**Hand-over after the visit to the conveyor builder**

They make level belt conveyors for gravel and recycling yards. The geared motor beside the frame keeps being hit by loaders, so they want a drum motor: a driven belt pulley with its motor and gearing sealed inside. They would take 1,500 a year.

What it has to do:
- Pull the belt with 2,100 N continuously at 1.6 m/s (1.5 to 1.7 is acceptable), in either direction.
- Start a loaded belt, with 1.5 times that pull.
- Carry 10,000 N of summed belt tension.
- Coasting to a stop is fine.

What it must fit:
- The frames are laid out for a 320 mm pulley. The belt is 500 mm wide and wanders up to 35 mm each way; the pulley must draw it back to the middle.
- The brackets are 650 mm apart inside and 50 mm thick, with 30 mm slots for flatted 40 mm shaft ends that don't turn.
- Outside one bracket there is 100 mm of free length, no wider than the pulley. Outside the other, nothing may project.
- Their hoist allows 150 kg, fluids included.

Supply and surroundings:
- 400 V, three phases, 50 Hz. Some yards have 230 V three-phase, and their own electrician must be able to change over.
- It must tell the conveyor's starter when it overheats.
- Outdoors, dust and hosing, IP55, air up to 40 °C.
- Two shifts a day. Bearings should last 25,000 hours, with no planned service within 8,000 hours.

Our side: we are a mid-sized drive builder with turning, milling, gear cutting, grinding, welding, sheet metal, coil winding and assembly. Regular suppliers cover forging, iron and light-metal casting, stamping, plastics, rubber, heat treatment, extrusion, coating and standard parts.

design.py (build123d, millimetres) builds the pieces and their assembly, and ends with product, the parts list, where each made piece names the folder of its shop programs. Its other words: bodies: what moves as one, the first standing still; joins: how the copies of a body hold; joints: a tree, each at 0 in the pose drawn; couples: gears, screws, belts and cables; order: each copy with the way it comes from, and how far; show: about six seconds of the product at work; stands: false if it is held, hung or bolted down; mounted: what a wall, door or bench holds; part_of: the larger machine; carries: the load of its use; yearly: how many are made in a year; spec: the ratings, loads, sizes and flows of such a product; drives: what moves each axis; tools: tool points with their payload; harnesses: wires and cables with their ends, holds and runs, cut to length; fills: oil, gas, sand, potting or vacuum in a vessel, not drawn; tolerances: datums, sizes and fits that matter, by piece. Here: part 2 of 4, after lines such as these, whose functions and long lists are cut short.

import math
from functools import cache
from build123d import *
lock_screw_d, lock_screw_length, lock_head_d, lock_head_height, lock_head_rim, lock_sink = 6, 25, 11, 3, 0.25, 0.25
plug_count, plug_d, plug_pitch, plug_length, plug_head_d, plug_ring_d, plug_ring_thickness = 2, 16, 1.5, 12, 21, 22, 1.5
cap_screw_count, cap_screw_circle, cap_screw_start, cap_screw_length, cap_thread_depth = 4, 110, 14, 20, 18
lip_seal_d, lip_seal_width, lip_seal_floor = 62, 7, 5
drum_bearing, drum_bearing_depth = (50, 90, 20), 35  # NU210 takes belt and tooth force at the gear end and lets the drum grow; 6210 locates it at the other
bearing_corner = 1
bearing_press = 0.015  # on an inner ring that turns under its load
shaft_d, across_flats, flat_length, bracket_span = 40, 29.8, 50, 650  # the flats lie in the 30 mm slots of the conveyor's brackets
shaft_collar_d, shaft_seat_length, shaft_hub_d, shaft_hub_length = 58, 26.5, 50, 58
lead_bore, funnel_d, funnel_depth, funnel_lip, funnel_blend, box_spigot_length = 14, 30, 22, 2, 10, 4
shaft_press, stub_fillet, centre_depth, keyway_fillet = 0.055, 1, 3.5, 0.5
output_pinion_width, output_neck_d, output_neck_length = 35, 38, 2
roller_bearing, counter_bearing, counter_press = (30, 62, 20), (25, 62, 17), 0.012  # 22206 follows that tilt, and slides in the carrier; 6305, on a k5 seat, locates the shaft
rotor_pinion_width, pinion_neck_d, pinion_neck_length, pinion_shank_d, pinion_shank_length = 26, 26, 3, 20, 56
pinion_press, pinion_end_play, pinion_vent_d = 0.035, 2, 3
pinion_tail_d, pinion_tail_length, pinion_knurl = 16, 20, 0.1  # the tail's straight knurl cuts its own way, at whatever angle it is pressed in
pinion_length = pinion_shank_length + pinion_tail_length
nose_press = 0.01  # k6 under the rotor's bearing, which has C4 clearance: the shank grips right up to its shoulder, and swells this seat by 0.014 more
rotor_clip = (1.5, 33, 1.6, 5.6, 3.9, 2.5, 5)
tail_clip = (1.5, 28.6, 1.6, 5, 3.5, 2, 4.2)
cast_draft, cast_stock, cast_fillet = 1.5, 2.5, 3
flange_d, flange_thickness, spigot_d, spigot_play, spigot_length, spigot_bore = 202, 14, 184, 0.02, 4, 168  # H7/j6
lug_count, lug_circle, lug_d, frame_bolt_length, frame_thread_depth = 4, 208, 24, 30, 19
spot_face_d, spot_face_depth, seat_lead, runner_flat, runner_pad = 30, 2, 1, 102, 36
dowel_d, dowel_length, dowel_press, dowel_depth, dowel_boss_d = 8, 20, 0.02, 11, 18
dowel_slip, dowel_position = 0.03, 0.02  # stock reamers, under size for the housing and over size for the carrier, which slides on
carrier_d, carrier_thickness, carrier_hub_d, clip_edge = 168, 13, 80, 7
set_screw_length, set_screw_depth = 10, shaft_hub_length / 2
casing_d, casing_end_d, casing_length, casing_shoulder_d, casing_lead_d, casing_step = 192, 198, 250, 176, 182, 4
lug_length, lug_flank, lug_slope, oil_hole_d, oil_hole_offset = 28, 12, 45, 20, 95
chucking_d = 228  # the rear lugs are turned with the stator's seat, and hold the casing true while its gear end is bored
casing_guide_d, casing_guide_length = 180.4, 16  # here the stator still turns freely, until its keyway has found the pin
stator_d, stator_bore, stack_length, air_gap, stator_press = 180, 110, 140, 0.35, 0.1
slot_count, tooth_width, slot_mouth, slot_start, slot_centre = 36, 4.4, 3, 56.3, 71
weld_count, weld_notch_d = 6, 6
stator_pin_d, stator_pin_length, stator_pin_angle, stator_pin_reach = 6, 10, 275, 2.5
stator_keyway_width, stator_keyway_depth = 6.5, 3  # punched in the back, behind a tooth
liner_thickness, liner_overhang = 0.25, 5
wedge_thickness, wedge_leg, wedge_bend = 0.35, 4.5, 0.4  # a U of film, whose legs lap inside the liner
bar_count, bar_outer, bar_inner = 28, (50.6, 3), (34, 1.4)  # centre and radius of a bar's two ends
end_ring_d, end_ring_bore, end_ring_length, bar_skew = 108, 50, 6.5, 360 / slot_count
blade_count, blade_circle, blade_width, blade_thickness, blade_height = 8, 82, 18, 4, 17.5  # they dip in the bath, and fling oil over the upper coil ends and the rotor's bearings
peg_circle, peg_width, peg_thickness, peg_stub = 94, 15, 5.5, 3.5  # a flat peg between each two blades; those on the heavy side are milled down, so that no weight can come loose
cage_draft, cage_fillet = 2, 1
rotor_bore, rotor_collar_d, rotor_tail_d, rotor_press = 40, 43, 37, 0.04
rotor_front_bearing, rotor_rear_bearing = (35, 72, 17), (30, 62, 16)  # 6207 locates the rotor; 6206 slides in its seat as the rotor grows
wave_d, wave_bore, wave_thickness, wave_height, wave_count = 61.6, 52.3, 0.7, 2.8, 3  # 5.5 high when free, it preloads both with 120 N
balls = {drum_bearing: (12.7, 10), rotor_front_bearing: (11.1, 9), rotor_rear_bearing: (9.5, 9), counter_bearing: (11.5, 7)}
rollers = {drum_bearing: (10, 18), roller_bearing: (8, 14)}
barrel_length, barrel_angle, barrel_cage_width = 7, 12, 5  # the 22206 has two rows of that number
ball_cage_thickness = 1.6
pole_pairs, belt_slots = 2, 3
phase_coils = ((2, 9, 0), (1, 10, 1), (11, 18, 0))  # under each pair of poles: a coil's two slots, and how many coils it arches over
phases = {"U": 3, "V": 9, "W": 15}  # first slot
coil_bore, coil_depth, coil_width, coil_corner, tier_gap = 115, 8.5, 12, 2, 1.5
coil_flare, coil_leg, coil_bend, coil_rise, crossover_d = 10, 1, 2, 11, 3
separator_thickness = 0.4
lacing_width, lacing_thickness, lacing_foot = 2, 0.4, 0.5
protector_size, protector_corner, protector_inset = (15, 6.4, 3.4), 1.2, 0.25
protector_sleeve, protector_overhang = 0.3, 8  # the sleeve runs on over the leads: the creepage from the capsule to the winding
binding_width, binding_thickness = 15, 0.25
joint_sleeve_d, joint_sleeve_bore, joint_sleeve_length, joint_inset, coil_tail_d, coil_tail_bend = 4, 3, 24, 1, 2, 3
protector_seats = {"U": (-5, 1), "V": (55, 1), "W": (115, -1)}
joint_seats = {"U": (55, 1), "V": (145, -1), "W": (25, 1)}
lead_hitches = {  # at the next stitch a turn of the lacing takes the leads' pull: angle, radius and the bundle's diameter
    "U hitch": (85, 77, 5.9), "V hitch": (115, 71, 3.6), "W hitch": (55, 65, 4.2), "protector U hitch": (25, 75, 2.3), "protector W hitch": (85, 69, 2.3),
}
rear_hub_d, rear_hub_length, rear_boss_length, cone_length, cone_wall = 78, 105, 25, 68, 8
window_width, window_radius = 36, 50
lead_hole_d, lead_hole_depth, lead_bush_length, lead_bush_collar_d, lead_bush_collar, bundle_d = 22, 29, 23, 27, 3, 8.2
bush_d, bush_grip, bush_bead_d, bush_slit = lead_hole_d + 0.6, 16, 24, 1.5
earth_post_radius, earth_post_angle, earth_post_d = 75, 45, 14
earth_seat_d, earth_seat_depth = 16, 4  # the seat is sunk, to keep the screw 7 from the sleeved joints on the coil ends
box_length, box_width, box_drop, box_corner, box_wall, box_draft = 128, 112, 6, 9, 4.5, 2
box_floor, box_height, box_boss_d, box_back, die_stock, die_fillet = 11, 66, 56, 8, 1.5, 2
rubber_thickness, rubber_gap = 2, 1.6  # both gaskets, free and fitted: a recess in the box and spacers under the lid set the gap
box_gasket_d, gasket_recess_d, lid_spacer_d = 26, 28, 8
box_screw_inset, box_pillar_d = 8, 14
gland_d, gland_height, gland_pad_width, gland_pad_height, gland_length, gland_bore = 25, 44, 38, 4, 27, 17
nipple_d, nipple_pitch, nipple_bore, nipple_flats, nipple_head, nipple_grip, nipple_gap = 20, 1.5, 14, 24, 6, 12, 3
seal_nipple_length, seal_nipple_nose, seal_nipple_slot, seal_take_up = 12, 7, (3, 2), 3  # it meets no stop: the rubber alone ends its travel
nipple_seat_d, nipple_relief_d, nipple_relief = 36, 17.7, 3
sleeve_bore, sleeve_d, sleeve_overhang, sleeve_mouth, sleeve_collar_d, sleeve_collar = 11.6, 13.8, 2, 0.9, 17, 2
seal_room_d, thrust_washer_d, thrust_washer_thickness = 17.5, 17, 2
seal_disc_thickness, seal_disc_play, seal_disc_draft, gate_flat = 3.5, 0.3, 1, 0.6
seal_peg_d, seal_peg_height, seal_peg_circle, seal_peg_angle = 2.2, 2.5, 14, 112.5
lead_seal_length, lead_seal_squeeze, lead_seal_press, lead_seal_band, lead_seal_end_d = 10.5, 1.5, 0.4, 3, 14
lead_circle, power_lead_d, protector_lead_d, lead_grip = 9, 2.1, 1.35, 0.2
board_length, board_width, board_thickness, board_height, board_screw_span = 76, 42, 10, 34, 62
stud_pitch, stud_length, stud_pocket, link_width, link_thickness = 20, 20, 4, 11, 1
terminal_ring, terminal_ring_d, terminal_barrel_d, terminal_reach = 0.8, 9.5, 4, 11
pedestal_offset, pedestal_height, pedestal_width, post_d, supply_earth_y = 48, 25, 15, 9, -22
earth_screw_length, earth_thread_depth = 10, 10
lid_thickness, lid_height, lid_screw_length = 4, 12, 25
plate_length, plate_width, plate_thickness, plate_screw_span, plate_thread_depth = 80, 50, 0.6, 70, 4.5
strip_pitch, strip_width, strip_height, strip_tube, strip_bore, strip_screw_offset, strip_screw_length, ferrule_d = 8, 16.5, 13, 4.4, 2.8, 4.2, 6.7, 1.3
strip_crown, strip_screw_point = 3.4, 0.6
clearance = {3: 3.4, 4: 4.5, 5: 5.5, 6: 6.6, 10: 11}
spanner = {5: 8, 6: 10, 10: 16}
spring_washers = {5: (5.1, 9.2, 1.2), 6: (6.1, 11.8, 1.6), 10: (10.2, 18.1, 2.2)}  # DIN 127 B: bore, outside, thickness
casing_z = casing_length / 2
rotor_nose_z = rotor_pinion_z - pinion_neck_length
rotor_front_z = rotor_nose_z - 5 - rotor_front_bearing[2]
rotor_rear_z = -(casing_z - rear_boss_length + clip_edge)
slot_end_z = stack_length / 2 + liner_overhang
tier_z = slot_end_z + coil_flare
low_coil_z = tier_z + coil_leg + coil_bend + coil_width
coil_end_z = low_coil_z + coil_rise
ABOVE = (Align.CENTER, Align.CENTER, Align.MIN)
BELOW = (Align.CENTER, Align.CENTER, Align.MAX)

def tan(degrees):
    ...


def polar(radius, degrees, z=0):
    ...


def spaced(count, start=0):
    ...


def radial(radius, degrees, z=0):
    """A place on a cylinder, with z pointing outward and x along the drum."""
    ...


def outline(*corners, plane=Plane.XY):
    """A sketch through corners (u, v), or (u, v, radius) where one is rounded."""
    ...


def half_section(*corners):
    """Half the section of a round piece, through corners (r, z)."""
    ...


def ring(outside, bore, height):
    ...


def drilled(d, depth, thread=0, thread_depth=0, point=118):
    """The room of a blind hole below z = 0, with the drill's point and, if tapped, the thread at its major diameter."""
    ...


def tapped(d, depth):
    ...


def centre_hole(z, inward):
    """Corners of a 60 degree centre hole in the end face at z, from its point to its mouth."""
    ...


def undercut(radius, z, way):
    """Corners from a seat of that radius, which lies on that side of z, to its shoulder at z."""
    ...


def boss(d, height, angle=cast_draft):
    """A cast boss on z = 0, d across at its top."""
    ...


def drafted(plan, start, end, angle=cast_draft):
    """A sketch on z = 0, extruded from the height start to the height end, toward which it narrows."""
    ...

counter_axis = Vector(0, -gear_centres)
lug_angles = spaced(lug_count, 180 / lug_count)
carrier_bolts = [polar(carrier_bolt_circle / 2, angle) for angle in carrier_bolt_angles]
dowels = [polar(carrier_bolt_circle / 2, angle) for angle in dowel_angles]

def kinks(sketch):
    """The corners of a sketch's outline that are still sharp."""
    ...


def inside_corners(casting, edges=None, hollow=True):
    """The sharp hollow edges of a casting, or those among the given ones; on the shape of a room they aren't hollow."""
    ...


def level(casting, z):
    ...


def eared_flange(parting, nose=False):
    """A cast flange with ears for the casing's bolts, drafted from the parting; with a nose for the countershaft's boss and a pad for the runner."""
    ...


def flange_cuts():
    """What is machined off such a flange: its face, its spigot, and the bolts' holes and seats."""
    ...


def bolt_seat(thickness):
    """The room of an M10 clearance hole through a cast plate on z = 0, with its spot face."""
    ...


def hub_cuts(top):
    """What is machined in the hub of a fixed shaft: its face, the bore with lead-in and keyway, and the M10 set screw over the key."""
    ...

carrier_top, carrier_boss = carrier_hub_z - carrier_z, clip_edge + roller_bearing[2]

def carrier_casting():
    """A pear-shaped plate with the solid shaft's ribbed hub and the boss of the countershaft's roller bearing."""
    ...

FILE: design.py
def make_gear_carrier():
    """Origin in the face that lies on the gear housing. The roller bearing's seat is bored through, H7, and passes over the output pinion."""
    seat = roller_bearing[1] / 2
    with BuildPart() as carrier:
        add(carrier_casting())
        split(bisect_by=Plane.XY, keep=Keep.TOP)
        add(hub_cuts(carrier_top), mode=Mode.SUBTRACT)
        with Locations(Location(counter_axis, (180, 0, 0))):
            CounterSinkHole(seat, seat + seat_lead, carrier_boss + 1, 90)
        with Locations(*carrier_bolts):
            add(bolt_seat(carrier_thickness), mode=Mode.SUBTRACT)
        with Locations(*dowels):
            Hole((dowel_d + dowel_slip) / 2, carrier_thickness + 1)
    return carrier.part


casing_lugs = [Location(polar(lug_circle / 2, angle, side * casing_z), (90 - 90 * side, 0, 0)) for side in (1, -1) for angle in spaced(lug_count)]
oil_holes = [radial(casing_end_d / 2, angle - lug_angles[0], side * oil_hole_offset) for side in (1, -1) for angle in (90, 270)]
stator_pin = radial(stator_d / 2 - stator_pin_reach + stator_pin_length, stator_pin_angle, (casing_guide_length - stack_length) / 2)
casing_pin = Rot(0, 0, -lug_angles[0]) * stator_pin


def casing_casting(end):
    """The barrel and its lugs, solid, up to end on either side; the lugs lie on x and y, so that it leaves the sand along y."""
    tip, foot = lug_circle / 2 + lug_d / 2 + 1, casing_z - lug_length
    waist = foot - (tip - casing_d / 2) / tan(lug_slope)
    flank = polar(lug_d / 2, 90 - lug_flank) + (lug_circle / 2, 0)
    root = flank + polar(1.5 * lug_d, 180 - lug_flank)
    with BuildPart() as casting:
        with BuildSketch() as plan:
            Circle(casing_end_d / 2)
            with PolarLocations(lug_circle / 2, lug_count):
                Circle(lug_d / 2)
            with PolarLocations(0, lug_count):
                Polygon((flank.X, -flank.Y), (flank.X, flank.Y), (root.X, root.Y), (root.X, -root.Y), align=None)
            fillet(kinks(plan), 2 * cast_fillet)
        extrude(amount=end, both=True)
        revolve(half_section((tip, -foot), (tip, foot), (casing_d / 2, waist, 2 * cast_fillet), (casing_d / 2, -waist, 2 * cast_fillet)), Axis.Z, mode=Mode.SUBTRACT)
    return casting.part


def make_stator_casing():
    stack, recess, spigot = stack_length / 2, casing_z - spigot_length - 1, spigot_d / 2
    with BuildPart() as casing:
        add(casing_casting(casing_z))
        revolve(half_section(
            (0, -casing_z), (spigot + 0.5, -casing_z), (spigot, 0.5 - casing_z), (spigot, -recess), (casing_lead_d / 2, -recess), (casing_lead_d / 2, -stack - casing_step),
            (casing_guide_d / 2, -stack), (casing_guide_d / 2, casing_guide_length - stack - 1), (stator_d / 2, casing_guide_length - stack),
            (stator_d / 2, stack), (casing_shoulder_d / 2, stack), (casing_shoulder_d / 2, stack + casing_step), (casing_lead_d / 2, stack + 2 * casing_step), (casing_lead_d / 2, recess),
            (spigot, recess), (spigot, casing_z - 0.5), (spigot + 0.5, casing_z), (0, casing_z),
        ), Axis.Z, mode=Mode.SUBTRACT)
        with Locations((0, 0, -casing_z)):
            add(ring(chucking_d + lug_d, chucking_d, casing_z), mode=Mode.SUBTRACT)
        with Locations(*casing_lugs):
            add(tapped(10, frame_thread_depth), mode=Mode.SUBTRACT)
        with Locations(*oil_holes):  # the bath comes in below, and the blades' spray leaves above
            Cylinder(oil_hole_d / 2, 4 * cone_wall, mode=Mode.SUBTRACT)
        with Locations(casing_pin):
            Cylinder(stator_pin_d / 2, stator_pin_length, align=BELOW, mode=Mode.SUBTRACT)
    return casing.part


earth_post = polar(earth_post_radius, earth_post_angle)
earth_seat = Location(earth_post + (0, 0, earth_seat_depth), (180, 0, 0))
rear_seat_floor = rotor_rear_bearing[2] + wave_height - rotor_rear_z - casing_z
rear_hub_root = rear_hub_d / 2 + (rear_boss_length + cast_stock + cone_length - 1.5 * cone_wall) * tan(cast_draft)
lead_hole = radial(rear_hub_root, 90, lead_hole_depth)


def rear_room():
    """Half the section of the room inside the cone, out to the middle of its wall."""
    middle, spigot_end = (spigot_bore + spigot_d) / 4, -spigot_length - cast_stock
    return half_section((0, spigot_end), (middle, spigot_end), (middle, flange_thickness), (rear_hub_d / 2, cone_length - cone_wall / 2), (0, cone_length - cone_wall / 2))


@cache
def rear_casting():
    """A cone from the flange to the hub, with a window above and below for oil, and for the drill that makes the leads' hole."""
    hub, rim, top, foot = rear_hub_d / 2, spigot_bore / 2, rear_hub_length + cast_stock, -rear_boss_length - cast_stock
    bore, spigot, spigot_end, skirt = shaft_hub_d / 2 - cast_stock, spigot_d / 2 + cast_stock, -spigot_length - cast_stock, spigot_bore / 2 + 1.25 * cone_wall
    with BuildSketch() as windows:
        with PolarLocations((window_radius + flange_d) / 2, 2, 90):
            RectangleRounded(flange_d - window_radius, window_width, 12)
    with BuildPart() as casting:
        with BuildSketch(Plane.XY.offset(spigot_end)):
            with Locations(polar(earth_post_radius + earth_post_d / 2, earth_post_angle)):
                SlotCenterToCenter(earth_post_d, earth_post_d, rotation=earth_post_angle)
        extrude(amount=cone_length)
        revolve(rear_room(), Axis.Z, mode=Mode.INTERSECT)
        with BuildPart():
            add(eared_flange(-cast_stock))
            Hole(spigot_d / 2 - cast_fillet)
        revolve(half_section(
            (bore, foot), (hub, foot), (rear_hub_root, cone_length - 1.5 * cone_wall, cast_fillet), (rim - 1, flange_thickness, 6), (rim, spigot_end), (spigot, spigot_end), (spigot + 2, -cast_stock, cast_fillet),
            (flange_d / 2 - 1, -cast_stock), (flange_d / 2 - 1, flange_thickness), (skirt, flange_thickness, 4), (hub + (top - cone_length) * tan(cast_draft), cone_length, 12), (hub, top), (bore, top),
        ), Axis.Z)
        fillet(inside_corners(casting, [edge for edge in casting.edges() if (edge @ 0.5 - earth_post).project_to_plane(Plane.XY).length < earth_post_d]), cast_fillet)
        add(drafted(windows.sketch, cone_length, flange_thickness), mode=Mode.SUBTRACT)
    return casting.part


def make_rear_flange():
    """Origin in the face that lies on the stator casing; the hub runs up from there. A long lead-in finds the rotor's bearing."""
    seat, mouth = rotor_rear_bearing[1] / 2, -rear_boss_length
    with BuildPart() as flange:
        add(rear_casting())
        split(bisect_by=Plane.XY.offset(mouth), keep=Keep.TOP)
        add(flange_cuts(), mode=Mode.SUBTRACT)
        add(hub_cuts(rear_hub_length), mode=Mode.SUBTRACT)
        revolve(half_section((0, mouth), (seat + seat_lead, mouth), (seat, mouth + 3 * seat_lead), (seat, rear_seat_floor), (0, rear_seat_floor)), Axis.Z, mode=Mode.SUBTRACT)
        with Locations(lead_hole):
            Cylinder(lead_hole_d / 2, rear_hub_root, align=BELOW, mode=Mode.SUBTRACT)
        with Locations(earth_seat):
            Cylinder(earth_seat_d / 2, earth_seat_depth + 2 * spigot_length, align=ABOVE, mode=Mode.SUBTRACT)
            add(tapped(5, earth_thread_depth), mode=Mode.SUBTRACT)
    return flange.part


# The motor


def slot_half_width(inset, x):
    lean = 180 / slot_count
    return x * tan(lean) - (tooth_width / 2 + inset) / math.cos(math.radians(lean))


def slot_shape(inset, start, z=0):
    """A stator slot along +x from start outward, less inset all round; the teeth between are parallel."""
    lean, half = 180 / slot_count, slot_half_width(inset, start)
    radius = slot_centre * math.sin(math.radians(lean)) - tooth_width / 2 - inset
    centre = Vector(slot_centre, 0, z)
    corners = [centre + polar(radius, 90 + lean), Vector(start, half, z), Vector(start, -half, z), centre + polar(radius, -90 - lean)]
    sides = [Edge.make_line(a, b) for a, b in zip(corners, corners[1:])]
    return Face(Wire([*sides, Edge.make_three_point_arc(corners[-1], centre + (radius, 0, 0), corners[0])]))


def stator_lamination(d):
    """Half-closed slots; in the back, notches in which the stack is welded and a keyway for the casing's pin."""
    with BuildSketch() as sheet:
        Circle(d / 2)
        Circle(stator_bore / 2, mode=Mode.SUBTRACT)
        with PolarLocations(0, slot_count):
            add(slot_shape(0, slot_start), mode=Mode.SUBTRACT)
        with PolarLocations(slot_start, slot_count):
            Rectangle(4, slot_mouth, mode=Mode.SUBTRACT)
        with PolarLocations(stator_d / 2 + 1, weld_count, 180 / slot_count):
            Circle(weld_notch_d / 2, mode=Mode.SUBTRACT)
        with PolarLocations(stator_d / 2, 1, stator_pin_angle):
            RectangleRounded(2 * stator_keyway_depth, stator_keyway_width, keyway_fillet, mode=Mode.SUBTRACT)
    return sheet.sketch


def make_stator_core():
    with BuildPart() as core:
        extrude(stator_lamination(stator_d + stator_press), stack_length / 2, both=True)
    return core.part


def make_slot_liner():
    with BuildPart() as liner:
        with BuildSketch():
            add(slot_shape(0, slot_start + 0.1))
            add(slot_shape(liner_thickness, slot_start - 1), mode=Mode.SUBTRACT)
        extrude(amount=slot_end_z, both=True)
    return liner.part


def wedge_section():
    """A cap that lies on the tooth tips of the slot along +x."""
    lean = 180 / slot_count
    leg, inward = polar(1, lean), polar(wedge_thickness, lean - 90)
    heel = Vector(slot_start, slot_half_width(liner_thickness, slot_start))
    instep = Vector(slot_start + wedge_thickness, slot_half_width(liner_thickness + wedge_thickness, slot_start + wedge_thickness))
    tip = heel + leg * wedge_leg
    outside, inside = [(heel.X, heel.Y, wedge_bend + wedge_thickness), (tip.X, tip.Y)], [(tip.X + inward.X, tip.Y + inward.Y), (instep.X, instep.Y, wedge_bend)]
    return outline(*outside, *inside, *[(x, -y, *radius) for x, y, *radius in reversed(outside + inside)])


def make_slot_wedge():
    with BuildPart() as wedge:
        extrude(wedge_section(), slot_end_z, both=True)
    return wedge.part


def wire_room():
    """The section that liner and cap leave for the wire."""
    capped = wedge_section().bounding_box().max.X
    with BuildSketch() as room:
        add(slot_shape(liner_thickness + wedge_thickness, slot_start + wedge_thickness))
        fillet(room.vertices().group_by(Axis.X)[0], wedge_bend)
        add(slot_shape(liner_thickness, capped))
    return room.sketch


slot_pitch = 360 / slot_count
tier_radius = {phase: (coil_bore + coil_depth) / 2 + k * (coil_depth + tier_gap) for k, phase in enumerate(reversed(phases))}


def coil(radius, slots, level):
    """The room of one coil that spans so many slots, about +x: it flares from the slot to its tier, and arches over to the other side."""
    side, lead, bend_z = slots * slot_pitch / 2, coil_bend + coil_width / 2, tier_z + coil_leg + level * coil_rise
    arch = side - math.degrees(math.atan2(lead, radius))
    with BuildSketch(Plane.XY.offset(tier_z)) as leg:
        with Locations(Rot(0, 0, arch) * Pos(radius, lead)):
            RectangleRounded(coil_depth, coil_width, coil_corner)
    with BuildSketch(Plane.XZ) as crown:
        with Locations((radius, bend_z + lead)):
            RectangleRounded(coil_depth, coil_width, coil_corner)
    with BuildPart() as room:
        extrude(wire_room().rotate(Axis.Z, side), slot_end_z, dir=(0, 0, 1))
        loft([slot_shape(liner_thickness, slot_start + wedge_thickness, slot_end_z).rotate(Axis.Z, side), leg.sketch.face()], ruled=True)
        extrude(leg.sketch, bend_z - tier_z)
        revolve(crown.sketch.rotate(Axis.Z, arch), Axis((0, 0, bend_z), -polar(1, arch)), 90)
        revolve(crown.sketch, Axis.Z, arch)
        mirror(about=Plane.XZ)
        mirror(about=Plane.XY)
    return room.part


def on_coil_end(radius, angle, side, z):
    """A place on the rear coil ends, with x pointing that way round and z away from the core."""
    return Location(Plane(polar(radius, angle, -z), x_dir=polar(side, angle + 90), z_dir=(0, 0, -1)))


stitch_z, protector_top = coil_end_z + lacing_thickness, low_coil_z + protector_size[2] + 2 * protector_sleeve
lead_joints = {
    f"{phase}{k}": on_coil_end(tier_radius[phase] - joint_inset + side * joint_sleeve_d / 2, *seat, stitch_z + joint_sleeve_d / 2)
    for phase, seat in joint_seats.items() for k, side in ((1, 1), (2, -1))
}


def coil_tail():
    """An end of the winding's wire: it rises from its coil, and runs to the weld at the origin."""
    root = -joint_sleeve_length / 2 - coil_tail_bend
    with BuildPart() as tail:
        with BuildLine(Plane.XZ):
            FilletPolyline((0, 0), (root, 0), (root, -2 * coil_tail_bend), radius=coil_tail_bend)
        with BuildSketch(Plane.YZ):
            Circle(coil_tail_d / 2)
        sweep()
    return tail.part


def binding(phase, beyond=0):
    """Glass tape, wound tight round a protector and the coil that it lies on; it draws the coil in, and keeps the oil spray off the capsule."""
    radius, foot, top = tier_radius[phase], coil_width - low_coil_z - binding_thickness, -protector_top
    inner, outer = [radius + side * (coil_depth / 2 - binding_thickness) for side in (-1, 1)]
    soft, hard, span = coil_corner - binding_thickness, protector_corner + protector_sleeve, math.degrees(binding_width / radius)
    bound = half_section((inner, foot, soft), (outer, foot, soft), (outer, top, hard), (inner, top, hard))
    with BuildPart() as tape:
        section = offset(bound, binding_thickness + beyond, mode=Mode.PRIVATE) - bound
        revolve(section.rotate(Axis.Z, protector_seats[phase][0] - span / 2), Axis.Z, span)
    return tape.part


def make_protector_u_binding():
    return binding("U")


def make_protector_v_binding():
    return binding("V")


def make_protector_w_binding():
    return binding("W")


def make_joint_sleeve():
    """Slid over the weld of a lead, which lies at its origin."""
    with BuildPart() as sleeve:
        with BuildSketch(Plane.YZ):
            Circle(joint_sleeve_d / 2)
            Circle(joint_sleeve_bore / 2, mode=Mode.SUBTRACT)
        extrude(amount=joint_sleeve_length / 2, both=True)
    return sleeve.part


def phase_winding(phase):
    """Six coils in series, with their crossovers and both tails at the leads' end; the phase's first slot lies on +x."""
    stator = Rot(0, 0, -phases[phase] * slot_pitch)
    with BuildSketch(Plane.XZ) as wire:
        with Locations((tier_radius[phase], -tier_z - coil_leg)):
            Circle(crossover_d / 2)
    with BuildPart() as winding:
        for go, back, level in phase_coils:
            with PolarLocations(0, pole_pairs, (go + back) * slot_pitch / 2):
                add(coil(tier_radius[phase], back - go, level))
        for angle in spaced(2 * pole_pairs):
            revolve(wire.sketch.rotate(Axis.Z, angle), Axis.Z, (belt_slots - 1) * slot_pitch)
        with Locations(*[stator * lead_joints[f"{phase}{k}"] for k in (1, 2)]):
            add(coil_tail())
        add(stator * binding(phase, binding_thickness), mode=Mode.SUBTRACT)
    return winding.part


def make_phase_u_winding():
    return phase_winding("U")


def make_phase_v_winding():
    return phase_winding("V")


def make_phase_w_winding():
    return phase_winding("W")


separator_width = coil_end_z - tier_z


def phase_separator(phase):
    """A ring of aramid paper, laid against the inside of that phase's coil ends."""
    d = 2 * tier_radius[phase] - coil_depth
    return ring(d, d - 2 * separator_thickness, separator_width)


def make_outer_separator():
    return phase_separator("U")


def make_inner_separator():
    return phase_separator("V")


def coil_top(phase, angle):
    """The station up to which that phase's coil ends reach at that angle."""
    slot = angle / slot_pitch - phases[phase]
    return low_coil_z + coil_rise * max(level for go, back, level in phase_coils if (slot - go) % (slot_count / pole_pairs) < back - go)


def stitches(raised=()):
    """A stitch round all three tiers at every third tooth, and the tape that runs on from each to the next; it is raised at each phase and angle where a protector lies."""
    inner, outer, foot = coil_bore / 2, tier_radius["U"] + coil_depth / 2, slot_end_z + lacing_foot
    rims = [(tier_radius["U"] - coil_depth / 2, coil_end_z), (tier_radius["V"] - coil_depth / 2 - separator_thickness, coil_end_z)]
    with BuildPart() as lacing:
        with Locations((0, 0, coil_end_z)):
            add(ring(2 * rims[0][0], 2 * (rims[0][0] - lacing_width), lacing_thickness))
        for angle in spaced(slot_count // belt_slots, -slot_pitch / 2):
            over_u, over_w = [protector_top + binding_thickness if (phase, angle) in raised else coil_top(phase, angle) for phase in "UW"]
            crest = [rim for rim, top in zip(rims, (over_u, over_w)) if top < coil_end_z]
            loop = half_section((inner, foot, coil_corner), (outer - coil_depth, foot, coil_corner), (outer, tier_z, coil_corner), (outer, over_u, coil_corner), *crest, (inner, over_w, coil_corner))
            tape = offset(loop, lacing_thickness, mode=Mode.PRIVATE) - loop
            extrude(tape.rotate(Axis.Z, angle), lacing_width / 2, both=True)
    return lacing.part


def hitch_section(radius, width, height):
    """A further turn of the tape over what lies on a stitch."""
    def arch(beyond):
        half, top, corner = width / 2 + beyond, stitch_z + height + beyond, 0.45 * height + beyond
        return half_section((radius - half, coil_end_z), (radius + half, coil_end_z), (radius + half, top, corner), (radius - half, top, corner))

    return arch(lacing_thickness) - arch(0)


def make_front_lacing():
    return stitches()


def make_rear_lacing():
    """It also passes over the protectors, and ties down the sleeved joints and the leads."""
    over_joints = [(angle, tier_radius[phase] - joint_inset, 2 * joint_sleeve_d, joint_sleeve_d) for phase, (angle, _) in joint_seats.items()]
    over_leads = [(angle, radius, d, d) for angle, radius, d in lead_hitches.values()]
    with BuildPart() as lacing:
        add(stitches([(phase, angle) for phase, (angle, _) in protector_seats.items()]))
        for angle, *sizes in over_joints + over_leads:
            extrude(hitch_section(*sizes).rotate(Axis.Z, angle), lacing_width / 2, both=True)
    return mirror(lacing.part, Plane.XY)


@cache
def rotor_bars():
    """Pear-shaped bars under a closed bridge, skewed by one stator slot against cogging."""
    (outer, big), (inner, small) = bar_outer, bar_inner
    lean = math.degrees(math.asin((big - small) / (outer - inner)))
    with BuildSketch() as section:
        with BuildLine():
            ThreePointArc(polar(big, -90 - lean) + (outer, 0), (outer + big, 0), polar(big, 90 + lean) + (outer, 0))
            ThreePointArc(polar(small, 90 + lean) + (inner, 0), (inner - small, 0), polar(small, -90 - lean) + (inner, 0))
            for side in (1, -1):
                Line(polar(big, side * (90 + lean)) + (outer, 0), polar(small, side * (90 + lean)) + (inner, 0))
        make_face()
    bar = Solid.extrude_linear_with_rotation(section.face(), (0, 0, 0), (0, 0, stack_length), bar_skew)
    return [Location((0, 0, -stack_length / 2), angle - bar_skew / 2) * bar for angle in spaced(bar_count)]


def end_rings():
    """Both rings that short the bars, with their blades and pegs."""
    start, end = stack_length / 2, stack_length / 2 + end_ring_length
    with BuildSketch() as blades:
        with PolarLocations(blade_circle / 2, blade_count):
            SlotOverall(blade_width, blade_thickness)
        with PolarLocations(peg_circle / 2, blade_count, 180 / blade_count):
            SlotOverall(peg_width, peg_thickness, rotation=90)
    with BuildPart() as rings:
        revolve(half_section((end_ring_bore / 2, start), (end_ring_d / 2, start), (end_ring_d / 2 - end_ring_length * tan(cage_draft), end, 2), (end_ring_bore / 2 + 1, end, 2)), Axis.Z)
        add(drafted(blades.sketch, end, end + blade_height, cage_draft))
        fillet(inside_corners(rings, level(rings, end)), cage_fillet)
        mirror(about=Plane.XY)
    return rings.part


def rotor_stack(stock=0):
    with BuildPart() as core:
        Cylinder(stator_bore / 2 - air_gap + stock, stack_length)
        Hole(rotor_bore / 2 - stock)
        add(rotor_bars(), mode=Mode.SUBTRACT)
    return core.part


def make_rotor_core():
    return rotor_stack()


cropped_pegs = [Rot(turn, 0, 0) * Pos(polar(peg_circle / 2, 180 / blade_count, stack_length / 2 + end_ring_length + peg_stub)) for turn in (0, 180)]  # their number, places and heights differ from rotor to rotor


def make_rotor_cage():
    with BuildPart() as cage:
        add(end_rings())
        with Locations(*cropped_pegs):
            Cylinder(peg_width / 2 + cage_fillet, blade_height, align=ABOVE, mode=Mode.SUBTRACT)
        add(rotor_bars())
    return cage.part


tail_clip_z = rotor_rear_z - rotor_rear_bearing[2]
rotor_foot = tail_clip_z - 5
rotor_seats = [  # diameter, free end, shoulder
    (rotor_rear_bearing[0] + bearing_press, rotor_foot, rotor_rear_z),
    (rotor_bore + rotor_press, -stack_length / 2, stack_length / 2),
    (rotor_front_bearing[0] + nose_press, rotor_nose_z, rotor_front_z),
]
rotor_clip_z = rotor_front_z + rotor_front_bearing[2]


def make_rotor_shaft():
    (rear, core, front), stack = [d / 2 for d, _, _ in rotor_seats], stack_length / 2
    collar, tail, bore, groove, tail_groove = rotor_collar_d / 2, rotor_tail_d / 2, pinion_shank_d / 2, rotor_clip[1] / 2, tail_clip[1] / 2
    with BuildPart() as shaft:
        revolve(half_section(
            *centre_hole(rotor_foot, 1), (rear - 0.5, rotor_foot), (rear, rotor_foot + 1),
            (rear, tail_clip_z - tail_clip[2]), (tail_groove, tail_clip_z - tail_clip[2]), (tail_groove, tail_clip_z), (rear, tail_clip_z),
            *undercut(rear, rotor_rear_z, -1), (tail, rotor_rear_z), (tail, -stack - 6), (core, -stack),
            *undercut(core, stack, -1), (collar, stack), (collar, rotor_front_z), *reversed(undercut(front, rotor_front_z, 1)),
            (front, rotor_clip_z), (groove, rotor_clip_z), (groove, rotor_clip_z + rotor_clip[2]), (front, rotor_clip_z + rotor_clip[2]),
            (front, rotor_nose_z - 1), (front - 0.5, rotor_nose_z), (bore + 0.5, rotor_nose_z), (0, rotor_nose_z - bore - 0.5),
        ), Axis.Z)
        with Locations((0, 0, rotor_nose_z)):
            for d, depth in ((pinion_shank_d, pinion_shank_length), (pinion_tail_d, pinion_length)):
                add(drilled(d, depth + pinion_end_play, point=140), mode=Mode.SUBTRACT)
        with Locations(radial(0, 0, rotor_nose_z - pinion_length)):  # lets out the air under the pinion
            Cylinder(pinion_vent_d / 2, 2 * rotor_collar_d, mode=Mode.SUBTRACT)
    return shaft.part


# The way of the leads, and the terminal box

nipple_length = box_floor - box_spigot_length + nipple_grip
box_screws = [Vector(x * (box_length / 2 - box_screw_inset), y * (box_width / 2 - box_screw_inset) - box_drop) for x in (-1, 1) for y in (-1, 1)]
board_screws = [Vector(x * board_screw_span / 2, 0) for x in (-1, 1)]
studs = [Vector(x * stud_pitch, y * stud_pitch / 2) for y in (1, -1) for x in (-1, 0, 1)]
terminals = ["W2", "U2", "V2", "U1", "V1", "W1"]
lead_holes = {  # place and diameter: each lead has a hole of its own in the seal, on the side of its terminal
    **{name: (polar(lead_circle / 2, angle), power_lead_d) for name, angle in zip(("V2", "U2", "W2", "box earth", "U1", "V1", "W1"), spaced(8, 45))},
    "TB1": (Vector(), protector_lead_d),
    "TB2": (polar(lead_circle / 2, 0), protector_lead_d),
}
gland_y = -box_width / 2 - box_drop - gland_pad_height
lid_z = box_height + rubber_gap


def make_lead_bush():
    """Slit, to be clipped round the threaded leads; the hole closes it on them, and the bead on its foot springs out behind. Origin under the collar."""
    outside, bore, collar, foot = bush_d / 2, bundle_d / 2, lead_bush_collar_d / 2, lead_bush_collar - lead_bush_length
    with BuildPart() as bush:
        revolve(half_section(
            (bore, foot, 1.5), (outside - 1, foot), (bush_bead_d / 2, -bush_grip - 1), (outside, -bush_grip), (outside, 0), (collar, 0), (collar, lead_bush_collar, 1), (bore, lead_bush_collar, 1.5),
        ), Axis.Z)
        Box(lead_bush_collar_d, bush_slit, 2 * lead_bush_length, align=(Align.MAX, Align.CENTER, Align.CENTER), mode=Mode.SUBTRACT)
    return bush.part


def lead_pins(length, play=0):
    """The room of the leads' holes, from z = 0 up."""
    with BuildPart() as pins:
        for place, d in lead_holes.values():
            with Locations(place):
                Cylinder((d + play) / 2, length, align=ABOVE)
    return pins.part


seal_pegs = [polar(seal_peg_circle / 2, side * seal_peg_angle) for side in (1, -1)]


def make_lead_seal():
    """A barrel whose holes are tight on the leads; squeezed between two discs, it fills its room in the shaft."""
    band, end, length = (seal_room_d + lead_seal_press) / 2, lead_seal_end_d / 2, lead_seal_length + lead_seal_squeeze
    with BuildPart() as seal:
        revolve(half_section((0, 0), (end, 0, 1), (band, (length - lead_seal_band) / 2), (band, (length + lead_seal_band) / 2), (end, length, 1), (0, length)), Axis.Z)
        add(lead_pins(length, -lead_grip), mode=Mode.SUBTRACT)
        with Locations(*[place + (0, 0, z) for place in seal_pegs for z in (0, length)]):
            Cylinder((seal_peg_d + seal_disc_play) / 2, 2 * seal_peg_height + lead_seal_squeeze, mode=Mode.SUBTRACT)
    return seal.part


def make_seal_disc():
    """Two pegs stand in notches of the seal, and keep the holes of both in line. A flat on the rim keeps the gate's vestige off the shaft's bore."""
    rim, top = (seal_room_d - seal_disc_play) / 2, seal_disc_thickness
    flat, lean = rim - gate_flat, top * tan(seal_disc_draft)
    with BuildPart() as disc:
        revolve(half_section((0, 0), (rim, 0), (rim - lean, top), (0, top)), Axis.Z)
        extrude(half_section((flat, 0), (seal_room_d, 0), (seal_room_d, top), (flat - lean, top)), rim, both=True, mode=Mode.SUBTRACT)
        with Locations(*[place + (0, 0, top) for place in seal_pegs]):
            add(boss(seal_peg_d, seal_peg_height))
        add(lead_pins(top, seal_disc_play), mode=Mode.SUBTRACT)
    return disc.part


def make_thrust_washer():
    return ring(thrust_washer_d, nipple_bore + 0.5, thrust_washer_thickness)


def make_seal_nipple():
    """Squeezes the lead seal with its nose; a tubular key, slipped over the leads, takes it by the slot. Origin in the slotted end."""
    nose, thread, bore, tip = thrust_washer_d / 2, nipple_d / 2, nipple_bore / 2, -seal_nipple_length - seal_nipple_nose
    with BuildPart() as nipple:
        revolve(half_section(
            (bore, -0.5), (bore + 0.5, 0), (thread - 1, 0), (thread, -1), (thread, thread - nose - seal_nipple_length), (nose, -seal_nipple_length), (nose, tip + 0.3), (nose - 0.3, tip), (bore, tip),
        ), Axis.Z)
        Box(2 * nipple_d, *seal_nipple_slot, align=BELOW, mode=Mode.SUBTRACT)
    return nipple.part


def make_box_nipple():
    """Clamps the box to the hollow shaft."""
    tip, relief, thread, bore = -nipple_length, nipple_relief_d / 2, nipple_d / 2, nipple_bore / 2
    with BuildPart() as nipple:
        add(hexagon(nipple_flats, nipple_head))
        revolve(half_section((0, 0), (relief, 0), (relief, -nipple_relief), (thread, -nipple_relief), (thread, tip + 1), (thread - 1, tip), (0, tip)), Axis.Z)
        revolve(half_section((0, tip), (bore, tip), (bore, nipple_head - 0.5), (bore + 0.5, nipple_head), (0, nipple_head)), Axis.Z, mode=Mode.SUBTRACT)
    return nipple.part


def make_lead_sleeve():
    """Lines the box's nipple and keeps the leads centred, so that they touch no metal; its collar is shut in between the two nipples. Origin under the collar."""
    outside, bore, collar = sleeve_d / 2, sleeve_bore / 2, sleeve_collar_d / 2
    top = nipple_gap + nipple_length + nipple_head + sleeve_overhang
    with BuildPart() as sleeve:
        revolve(half_section((bore, 0, sleeve_mouth), (collar, 0), (collar, sleeve_collar), (outside, sleeve_collar), (outside, top), (bore, top, sleeve_mouth)), Axis.Z)
    return sleeve.part


def make_box_gasket():
    return ring(box_gasket_d, nipple_d + 0.5, rubber_thickness)


def box_outline():
    with BuildSketch() as sketch:
        with Locations((0, -box_drop)):
            RectangleRounded(box_length, box_width, box_corner)
    return sketch.sketch

def box_opening():
    """The room between the box's walls and its four pillars."""
    with BuildSketch() as sketch:
        with Locations((0, -box_drop)):
            Rectangle(box_length - 2 * box_wall, box_width - 2 * box_wall)
        with Locations(*box_screws):
            Circle(box_pillar_d / 2, mode=Mode.SUBTRACT)
        fillet(sketch.vertices(), 5)
    return sketch.sketch


pedestals = [Vector(-pedestal_offset, 0), Vector(-pedestal_offset, supply_earth_y), Vector(pedestal_offset, 0)]  # motor's earth, supply's earth, strip
box_threads = [(5, 14, box_height, box_screws), (4, 12, board_height, board_screws), (5, earth_thread_depth, pedestal_height, pedestals[:2]), (2.5, 7, pedestal_height, pedestals[2:])]  # size, depth, height, places
gland_hole = Location((0, gland_y, gland_height), (90, 0, 0))


@cache
def box_room():
    """The inside of the box as cast, with two posts for the terminal board and three pedestals that lean on the walls."""
    top, floor = box_height + die_stock, box_floor + die_stock
    with BuildPart() as room:
        add(drafted(box_opening(), top, floor, box_draft))
        with BuildSketch() as plan:
            for place in pedestals:
                with Locations(place + (math.copysign(pedestal_width, place.X), 0)):
                    SlotCenterToCenter(2 * pedestal_width, pedestal_width)
        add(drafted(plan.sketch, floor, pedestal_height, box_draft), mode=Mode.SUBTRACT)
        with Locations(*[place + (0, 0, floor) for place in board_screws]):
            add(boss(post_d, board_height - floor, box_draft), mode=Mode.SUBTRACT)
        fillet(inside_corners(room, room.edges() - level(room, top), hollow=False), die_fillet)
    return room.part


@cache
def box_casting():
    top, pad = box_height + die_stock, gland_pad_width / 2
    lean = polar(pad, -2 * box_draft) + (0, gland_height)
    rim = lean + ((top - lean.Y) * tan(2 * box_draft), top - lean.Y)
    with BuildPart() as casting:
        add(drafted(box_outline(), top, box_back, box_draft))
        fillet(level(casting, box_back), 2 * die_fillet)
        revolve(half_section((0, 0), (box_boss_d / 2 - 1, 0, 1.5), (box_boss_d / 2, box_back, die_fillet), (box_boss_d / 2 + 4, box_back), (box_boss_d / 2 + 4, box_floor), (0, box_floor)), Axis.Z)
        with BuildPart():
            with BuildSketch(Plane.XZ.offset(box_width / 2)):
                with Locations((0, gland_height)):
                    Circle(pad)
                Polygon((-lean.X, lean.Y), (lean.X, lean.Y), (rim.X, rim.Y), (-rim.X, rim.Y), align=None)
            extrude(amount=3 * box_drop)
            split(bisect_by=Plane((0, gland_y - die_stock, gland_height - pad), z_dir=(0, 1, tan(box_draft))))
        fillet(inside_corners(casting), die_fillet)
        add(box_room(), mode=Mode.SUBTRACT)
    return casting.part


def make_terminal_box():
    """Origin on the shaft's axis, in the back of the boss that straddles the flats."""
    with BuildPart() as box:
        add(box_casting())
        split(bisect_by=Plane.XY.offset(box_height), keep=Keep.BOTTOM)
        split(bisect_by=Plane(gland_hole), keep=Keep.BOTTOM)
        Box(across_flats + 0.2, box_width, box_spigot_length, align=ABOVE, mode=Mode.SUBTRACT)
        Cylinder(gasket_recess_d / 2, box_spigot_length + rubber_gap, align=ABOVE, mode=Mode.SUBTRACT)
        with Locations((0, 0, box_floor + 2 * die_stock)):
            CounterBoreHole(nipple_d / 2 + 0.25, nipple_seat_d / 2, 2 * die_stock, box_height)
        with Locations(gland_hole):
            Cylinder(gland_d / 2, gland_pad_height + 2 * box_wall, align=BELOW, mode=Mode.SUBTRACT)  # M25 x 1.5
        for d, depth, z, places in box_threads:
            with Locations(*[place + (0, 0, z) for place in places]):
                add(tapped(d, depth), mode=Mode.SUBTRACT)
    return box.part


def make_lid_gasket():
    with BuildPart() as gasket:
        extrude(box_outline(), rubber_thickness)
        extrude(box_opening(), rubber_thickness, mode=Mode.SUBTRACT)
        with Locations(*box_screws):
            Hole(lid_spacer_d / 2)
    return gasket.part


def make_lid_spacer():
    return ring(lid_spacer_d, clearance[5], rubber_gap)


plate_screws = [Vector(x * plate_screw_span / 2, -box_drop, lid_height) for x in (-1, 1)]


@cache
def lid_room():
    ceiling = lid_height - lid_thickness
    with BuildPart() as room:
        add(drafted(box_opening(), -die_stock, ceiling, box_draft))
        with Locations(*[Location(place - (0, 0, lid_thickness), (180, 0, 0)) for place in plate_screws]):
            add(boss(8, lid_thickness, 10), mode=Mode.SUBTRACT)
        fillet(level(room, ceiling), die_fillet)
    return room.part


def lid_casting():
    with BuildPart() as casting:
        add(drafted(box_outline(), -die_stock, lid_height, box_draft))
        fillet(level(casting, lid_height), die_fillet)
        add(lid_room(), mode=Mode.SUBTRACT)
    return casting.part


def make_box_lid():
    with BuildPart() as lid:
        add(lid_casting())
        split(bisect_by=Plane.XY, keep=Keep.TOP)
        with Locations(*box_screws):
            Hole(clearance[5] / 2)
        with Locations(*plate_screws):
            add(tapped(3, plate_thread_depth), mode=Mode.SUBTRACT)
    return lid.part


def make_data_plate():
    with BuildPart() as plate:
        with BuildSketch():
            RectangleRounded(plate_length, plate_width, 3)
            with GridLocations(plate_screw_span, 1, 2, 1):
                Circle(clearance[3] / 2, mode=Mode.SUBTRACT)
        extrude(amount=plate_thickness)
    return plate.part


def board_blank():
    with BuildPart() as blank:
        with BuildSketch():
            RectangleRounded(board_length, board_width, 5)
        extrude(amount=board_thickness, taper=1)
    return blank.part


def make_terminal_board():
    with BuildPart() as board:
        add(board_blank())
        with BuildSketch():  # pockets keep the studs' heads from turning
            with Locations(*studs):
                RegularPolygon(spanner[5] / 2 + 0.2, 6, major_radius=False)
        extrude(amount=stud_pocket, taper=1, mode=Mode.SUBTRACT)
        for d, places in ((5.2, studs), (clearance[4], board_screws)):
            with Locations(*places):
                add(boss(d, board_thickness, 1), mode=Mode.SUBTRACT)
    return board.part


def make_terminal_link():
    with BuildPart() as link:
        with BuildSketch():
            SlotCenterToCenter(stud_pitch, link_width)
            with GridLocations(stud_pitch, 1, 2, 1):
                Circle(clearance[5] / 2, mode=Mode.SUBTRACT)
        extrude(amount=link_thickness)
    return link.part


# Bought parts


def hexagon(flats, height, both=False):
    """A hexagon on z = 0 with its corners turned off at the top, or at both ends."""
    corner, drop = 0.58 * flats, 0.08 * flats * tan(30)
    foot = [(flats / 2, 0), (corner, drop)] if both else [(corner, 0)]
    with BuildPart() as piece:
        with BuildSketch():
            RegularPolygon(flats / 2, 6, major_radius=False)
        extrude(amount=height)
        revolve(half_section((0, 0), *foot, (corner, height - drop), (flats / 2 - 0.1, height), (0, height)), Axis.Z, mode=Mode.INTERSECT)
    return piece.part


def shank(d, length):
    end = min(0.6, d / 8)
    return half_section((0, 0), (d / 2, 0), (d / 2, end - length), (d / 2 - end, -length), (0, -length))


def socket(flats, z):
    with BuildSketch(Plane.XY.offset(z)) as sketch:
        RegularPolygon(flats / 2, 6, major_radius=False)
    return sketch.sketch


def make_hex_bolt(d, length):
    with BuildPart() as bolt:
        add(hexagon(spanner[d], {5: 3.5, 10: 6.4}[d]))
        revolve(shank(d, length), Axis.Z)
    return bolt.part


def make_nut(d, height):
    with BuildPart() as nut:
        add(hexagon(spanner[d], height, both=True))
        Hole(d / 2)
    return nut.part


def make_cap_screw():
    with BuildPart() as screw:
        revolve(half_section((0, 0), (5, 0), (5, 5.4), (4.5, 6), (0, 6)), Axis.Z)
        revolve(shank(6, cap_screw_length), Axis.Z)
        extrude(socket(5, 6), -3.3, mode=Mode.SUBTRACT)
    return screw.part


def make_pan_screw(d, length):
    head, height = {2.5: (5, 2.1), 3: (5.6, 2.4), 4: (8, 3.1), 5: (9.5, 3.7)}[d]
    with BuildPart() as screw:
        revolve(half_section((0, 0), (head / 2, 0), (head / 2, height, height / 2), (0, height)), Axis.Z)
        revolve(shank(d, length), Axis.Z)
        with Locations(Pos(0, 0, height), Location((0, 0, height), (0, 0, 90))):
            Box(head / 2, d / 5, height / 2, align=BELOW, mode=Mode.SUBTRACT)
    return screw.part


def make_lock_screw():
    """DIN 963, slotted; origin in the top of the head."""
    head, neck = lock_head_d / 2, lock_screw_d / 2
    with BuildPart() as screw:
        revolve(half_section((0, 0), (head, 0), (head, -lock_head_rim), (neck, neck - head - lock_head_rim), (0, -lock_head_height)), Axis.Z)
        revolve(shank(lock_screw_d, lock_screw_length), Axis.Z)
        Box(lock_head_d + 1, 1.6, 1.4, align=BELOW, mode=Mode.SUBTRACT)
    return screw.part


def make_set_screw():
    with BuildPart() as screw:
        revolve(shank(10, set_screw_length), Axis.Z)
        extrude(socket(5, 0), -4, mode=Mode.SUBTRACT)
    return screw.part


def make_spring_washer(d):
    bore, outside, thickness = spring_washers[d]
    with BuildPart() as washer:
        add(ring(outside, bore, thickness))
        with Locations(Location((outside / 2, 0, thickness / 2), (30, 0, 0))):
            Box(outside / 2, 0.5, outside / 2, mode=Mode.SUBTRACT)
    return washer.part


def make_spring_pin(d, length):
    """ISO 8752; one end lies on z = 0."""
    wall = d / 5
    with BuildPart() as pin:
        revolve(half_section((d / 2 - wall, 0), (d / 2 - wall / 4, 0), (d / 2, -wall), (d / 2, wall - length), (d / 2 - wall / 4, -length), (d / 2 - wall, -length)), Axis.Z)
        with Locations((0, -d / 2, 0)):
            Box(0.7, d, length, align=BELOW, mode=Mode.SUBTRACT)
    return pin.part


def make_dowel():
    with BuildPart() as pin:
        Cylinder(dowel_d / 2, dowel_length, align=ABOVE)
        chamfer(pin.edges().filter_by(GeomType.CIRCLE), 0.8)
    return pin.part


def make_key(key):
    with BuildPart() as piece:
        with BuildSketch():
            SlotOverall(key[2], key[0])
        extrude(amount=key[1])
        chamfer(piece.edges().filter_by(Plane.XY), keyway_fillet)
    return piece.part


def make_shaft_circlip(clip):
    thickness, groove, _, lug, width, hole, gap = clip
    inner, across = groove / 2, gap / 2 + hole
    with BuildPart() as piece:
        with BuildSketch():
            with Locations((0, 0.2 * width)):
                Circle(inner + 0.8 * width)
            with Locations((-across, -0.6 * inner), (across, -0.6 * inner)):
                Rectangle(2 * hole, inner + lug, align=(Align.CENTER, Align.MAX))
            Circle(inner + lug, mode=Mode.INTERSECT)
            Circle(inner, mode=Mode.SUBTRACT)
            Rectangle(gap, inner + 2 * lug, align=(Align.CENTER, Align.MAX), mode=Mode.SUBTRACT)
            down = math.sqrt((inner + lug - hole) ** 2 - across**2)
            with Locations((-across, -down), (across, -down)):
                Circle(hole / 2, mode=Mode.SUBTRACT)
        extrude(amount=thickness)
    return piece.part


def make_bore_circlip(clip):
    thickness, groove, _, lug, width, hole, gap = clip
    outer, across = groove / 2, gap / 2 + hole
    with BuildPart() as piece:
        with BuildSketch():
            Circle(outer + width)
            with Locations((0, -0.2 * width)):
                Circle(outer - 0.8 * width, mode=Mode.SUBTRACT)
            with Locations((0, -outer)):
                Rectangle(gap + 4 * hole, 2 * lug + 1)
            Circle(outer, mode=Mode.INTERSECT)
            Rectangle(gap, 2 * outer, align=(Align.CENTER, Align.MAX), mode=Mode.SUBTRACT)
            with Locations((-across, lug - hole - outer + 0.5), (across, lug - hole - outer + 0.5)):
                Circle(hole / 2, mode=Mode.SUBTRACT)
        extrude(amount=thickness)
    return piece.part


def ball_ring(bearing, side, with_balls):
    """The inner (side -1) or outer (1) ring; balls and cage go with the one that turns."""
    (bore, outside, width), (ball, count) = bearing, balls[bearing]
    circle = (bore + outside) / 2
    with BuildPart() as piece:
        add(ring(outside, circle + 0.6 * ball, width) if side > 0 else ring(circle - 0.6 * ball, bore, width))
        fillet(piece.edges().filter_by(GeomType.CIRCLE).group_by(SortBy.RADIUS, reverse=side > 0)[0], bearing_corner)
        with Locations((0, 0, width / 2)):
            if with_balls:
                Torus(circle / 2 - 0.2 * side, ball / 2 + 0.1, mode=Mode.SUBTRACT)
                with PolarLocations(circle / 2, count):
                    Sphere(ball / 2, rotation=(0, 0, 90))
                add(Pos(0, 0, -ball_cage_thickness / 2) * ring(circle + 0.4 * ball, circle - 0.4 * ball, ball_cage_thickness))
            else:
                Torus(circle / 2, ball / 2 + 0.05, mode=Mode.SUBTRACT)
    return piece.part


def make_inner_ring(bearing):
    return ball_ring(bearing, -1, bearing != drum_bearing)


def make_outer_ring(bearing):
    return ball_ring(bearing, 1, bearing == drum_bearing)


def roller_ring(bearing, side, with_rollers):
    """Likewise, with cylindrical rollers and cage."""
    (bore, outside, width), (roller, count) = bearing, rollers[bearing]
    circle = (bore + outside) / 2
    track = circle + side * (0.6 * roller if with_rollers else roller + 0.1)
    with BuildPart() as piece:
        add(ring(outside, track, width) if side > 0 else ring(track, bore, width))
        chamfer(piece.edges().filter_by(GeomType.CIRCLE).group_by(SortBy.RADIUS, reverse=side > 0)[0], bearing_corner if side > 0 else 0.6)
        if with_rollers:
            cage = [circle + side * share * roller for share in (-0.24, 0.8)]
            with Locations((0, 0, 0.05 * width)):
                add(ring(max(cage), min(cage), 0.9 * width))
            with Locations((0, 0, width / 2)), PolarLocations(circle / 2, count):
                Cylinder(roller / 2, 0.66 * width)
    return piece.part


def make_roller_inner_ring(bearing):
    return roller_ring(bearing, -1, False)


def make_roller_outer_ring(bearing):
    return roller_ring(bearing, 1, True)


barrel_circle = (roller_bearing[0] + roller_bearing[1]) / 2
barrel_reach = barrel_circle / 2 / math.cos(math.radians(barrel_angle))
barrel_race = barrel_reach + rollers[roller_bearing][0] / 2


def make_spherical_inner_ring():
    """With both rows of barrel rollers, and the cage between them."""
    (bore, _, width), (roller, count) = roller_bearing, rollers[roller_bearing]
    rim = output_neck_d / 2
    crest = rim + width / 2 * tan(barrel_angle)
    with BuildPart() as piece:
        with Locations((0, 0, width / 2)):
            with PolarLocations(0, count), Locations(*[Rot(0, side * barrel_angle, 0) * Pos(barrel_reach, 0, 0) for side in (1, -1)]):
                Cylinder(roller / 2, barrel_length, rotation=(0, 0, 180))
            Cylinder(barrel_circle / 2, barrel_cage_width)
            Sphere(barrel_race - 0.1, rotation=(0, 0, 180 / count), mode=Mode.INTERSECT)
        revolve(half_section((0, 0), (rim, 0), (crest, width / 2), (rim, width), (0, width)), Axis.Z)
        Hole(bore / 2)
        fillet([face.inner_wires()[0].edge() for face in piece.faces().filter_by(Plane.XY) if face.inner_wires()], bearing_corner)
    return piece.part


def make_spherical_outer_ring():
    _, outside, width = roller_bearing
    with BuildPart() as piece:
        Cylinder(outside / 2, width, align=ABOVE)
        chamfer(piece.edges().filter_by(GeomType.CIRCLE), bearing_corner)
        with Locations((0, 0, width / 2)):
            Sphere(barrel_race - 0.05, mode=Mode.SUBTRACT)
    return piece.part


def make_wave_washer():
    """At its working height, with its lower crests on z = 0."""
    rise = (wave_height - wave_thickness) / 2
    rims = [Edge.make_spline([polar(d / 2, angle, rise * (1 + math.cos(math.radians(wave_count * angle)))) for angle in spaced(12 * wave_count)], periodic=True) for d in (wave_bore, wave_d)]
    with BuildPart() as washer:
        extrude(Face.make_surface_from_curves(*rims), wave_thickness, dir=(0, 0, 1))
    return washer.part


def make_lip_seal(dust_lip):
    """The air side lies on z = 0."""
    r, room, width = shaft_d / 2, (lip_seal_d - shaft_d) / 2, lip_seal_width
    case = [(0.93, 0), (1, 0.1), (1, 0.9), (0.93, 1), (0.76, 1), (0.72, 0.95), (0.72, 0.28)]
    lip = [(0.3, 0.28), (0.25, 0.42), (0.3, 0.56), (0.4, 0.6), (0.4, 0.72), (0.3, 0.76), (0.36, 0.88), (0.3, 0.95), (0.23, 0.95), (0, 0.72), (0.205, 0.28)]
    dust = [(0.205, 0.19), (0, 0.1), (0, 0.04)] if dust_lip else []
    with BuildPart() as seal:
        revolve(half_section(*[(r + a * room, b * width) for a, b in case], *[(r + a * width, b * width) for a, b in [*lip, *dust, (0.22, 0)]]), Axis.Z)
    return seal.part


def make_o_ring(bore, cord):
    with BuildPart() as seal:
        Torus((bore + cord) / 2, cord / 2)
    return seal.part


def make_oil_plug():
    """DIN 908, with a magnet on its tip; origin under the collar."""
    with BuildPart() as plug:
        revolve(shank(plug_d, plug_length), Axis.Z)
        revolve(half_section((0, 0), (plug_head_d / 2, 0), (plug_head_d / 2, 2.5), (plug_head_d / 2 - 0.5, 3), (0, 3)), Axis.Z)
        Cylinder(4, plug_length + 10, align=BELOW)
        extrude(socket(8, 3), -7.5, mode=Mode.SUBTRACT)
    return plug.part


def make_protector():
    """A flat steel capsule; origin in its middle, and its leads leave along +x."""
    with BuildPart() as switch:
        Box(*protector_size)
        fillet(switch.edges().filter_by(Axis.X), protector_corner)
    return switch.part


def make_protector_sleeve():
    """The polyester cap that keeps the capsule, which is live, off the winding; its mouth fills with the stator's varnish."""
    length, width, height = protector_size
    mouth = Plane.YZ.offset(length / 2 + protector_overhang)
    with BuildPart() as sleeve:
        for wall, mode in ((protector_sleeve, Mode.ADD), (0, Mode.SUBTRACT)):
            with BuildSketch(mouth):
                RectangleRounded(width + 2 * wall, height + 2 * wall, protector_corner + wall)
            extrude(amount=-protector_overhang - length - wall, mode=mode)
    return sleeve.part


def make_gland_body():
    """Brass gland M25; its hexagon seats on z = 0."""
    with BuildPart() as body:
        add(hexagon(29, 6.5))
        revolve(shank(gland_d, 8), Axis.Z)
        Cylinder(12.6, 17.8, align=ABOVE)
        with Locations((0, 0, 17.8)):
            CounterBoreHole(8.9, 10.6, 11.3, 26)
    return body.part


def make_gland_seal():
    with BuildPart() as seal:
        revolve(half_section((gland_bore / 2, 6.5), (10.55, 6.5), (10.55, 18.9), (9.1, 25.1), (gland_bore / 2, 25.1)), Axis.Z)
    return seal.part


def make_gland_nut():
    with BuildPart() as nut:
        with Locations((0, 0, 7.5)):
            add(hexagon(29, 9.8))
        revolve(half_section((0, 7.5), (13.9, 7.5), (13.9, gland_length, 4), (0, gland_length)), Axis.Z)
        revolve(half_section((0, 7), (12.65, 7), (12.65, 18.1), (10.6, 19), (9.2, 25.1), (9.2, 28), (0, 28)), Axis.Z, mode=Mode.SUBTRACT)
    return nut.part


def make_gland_plug():
    """Shuts the gland until the supply cable is drawn in; origin under the head."""
    stem = gland_bore / 2 + 0.45
    with BuildPart() as plug:
        revolve(half_section((0, 2), (stem + 2, 2, 1), (stem + 2, 0), (stem, 0), (stem, -18), (stem - 1, -20), (0, -20)), Axis.Z)
    return plug.part


def make_earth_lug():
    """A crimped ring terminal on z = 0; its wire leaves along +x."""
    barrel = terminal_barrel_d / 2
    with BuildPart() as lug:
        with BuildSketch():
            Circle(terminal_ring_d / 2)
            Rectangle(terminal_reach - 4, 1.7 * barrel, align=(Align.MIN, Align.CENTER))
            Circle(5.3 / 2, mode=Mode.SUBTRACT)
        extrude(amount=terminal_ring)
        with BuildSketch(Plane.YZ.offset(terminal_reach)):
            with Locations((0, barrel)):
                Circle(barrel)
                Circle(barrel - terminal_ring, mode=Mode.SUBTRACT)
        extrude(amount=-4.8)
    return lug.part


strip_axis = 1.2 + strip_tube / 2
strip_body, strip_floor = strip_axis + strip_crown + 0.8, -math.sqrt((strip_bore / 2) ** 2 - (1.25 - strip_screw_point) ** 2)
strip_screws = [(x * strip_pitch / 2, y * strip_screw_offset) for x in (-1, 1) for y in (-1, 1)]
strip_screw_tips = [Vector(x, y, strip_axis + (ferrule_d / 2 if y > 0 else strip_floor)) for x, y in strip_screws]  # on a ferrule, or run down until the starter's wire is fitted
strip_tubes = [Vector(x * strip_pitch / 2, 0, strip_axis) for x in (-1, 1)]


def strip_pole(length, play=0):
    """The outside of one pole, along y about its bore; its crown is thick enough for the screws' threads."""
    with BuildPart() as pole:
        with BuildSketch(Plane.XZ):
            with Locations((0, (strip_crown - strip_tube / 2) / 2)):
                SlotOverall(strip_crown + strip_tube / 2 + play, strip_tube + play, rotation=90)
        extrude(amount=length / 2, both=True)
    return pole.part


def make_strip_housing():
    with BuildPart() as housing:
        with GridLocations(strip_pitch, 1, 2, 1):
            Box(strip_pitch - 1, strip_width, strip_body, align=ABOVE)
        Box(strip_pitch, 5.1, strip_body, align=ABOVE)
        with Locations(*strip_screws):
            Cylinder(3.05, strip_height, align=ABOVE)
        Hole(1.35)
        with Locations(*strip_tubes):
            add(strip_pole(strip_width, 0.06), mode=Mode.SUBTRACT)
        with Locations(*[(x, y, strip_height) for x, y in strip_screws]):
            CounterBoreHole(1.75, 2.25, strip_height - strip_axis - strip_crown + 0.2, strip_height - strip_axis)
    return housing.part
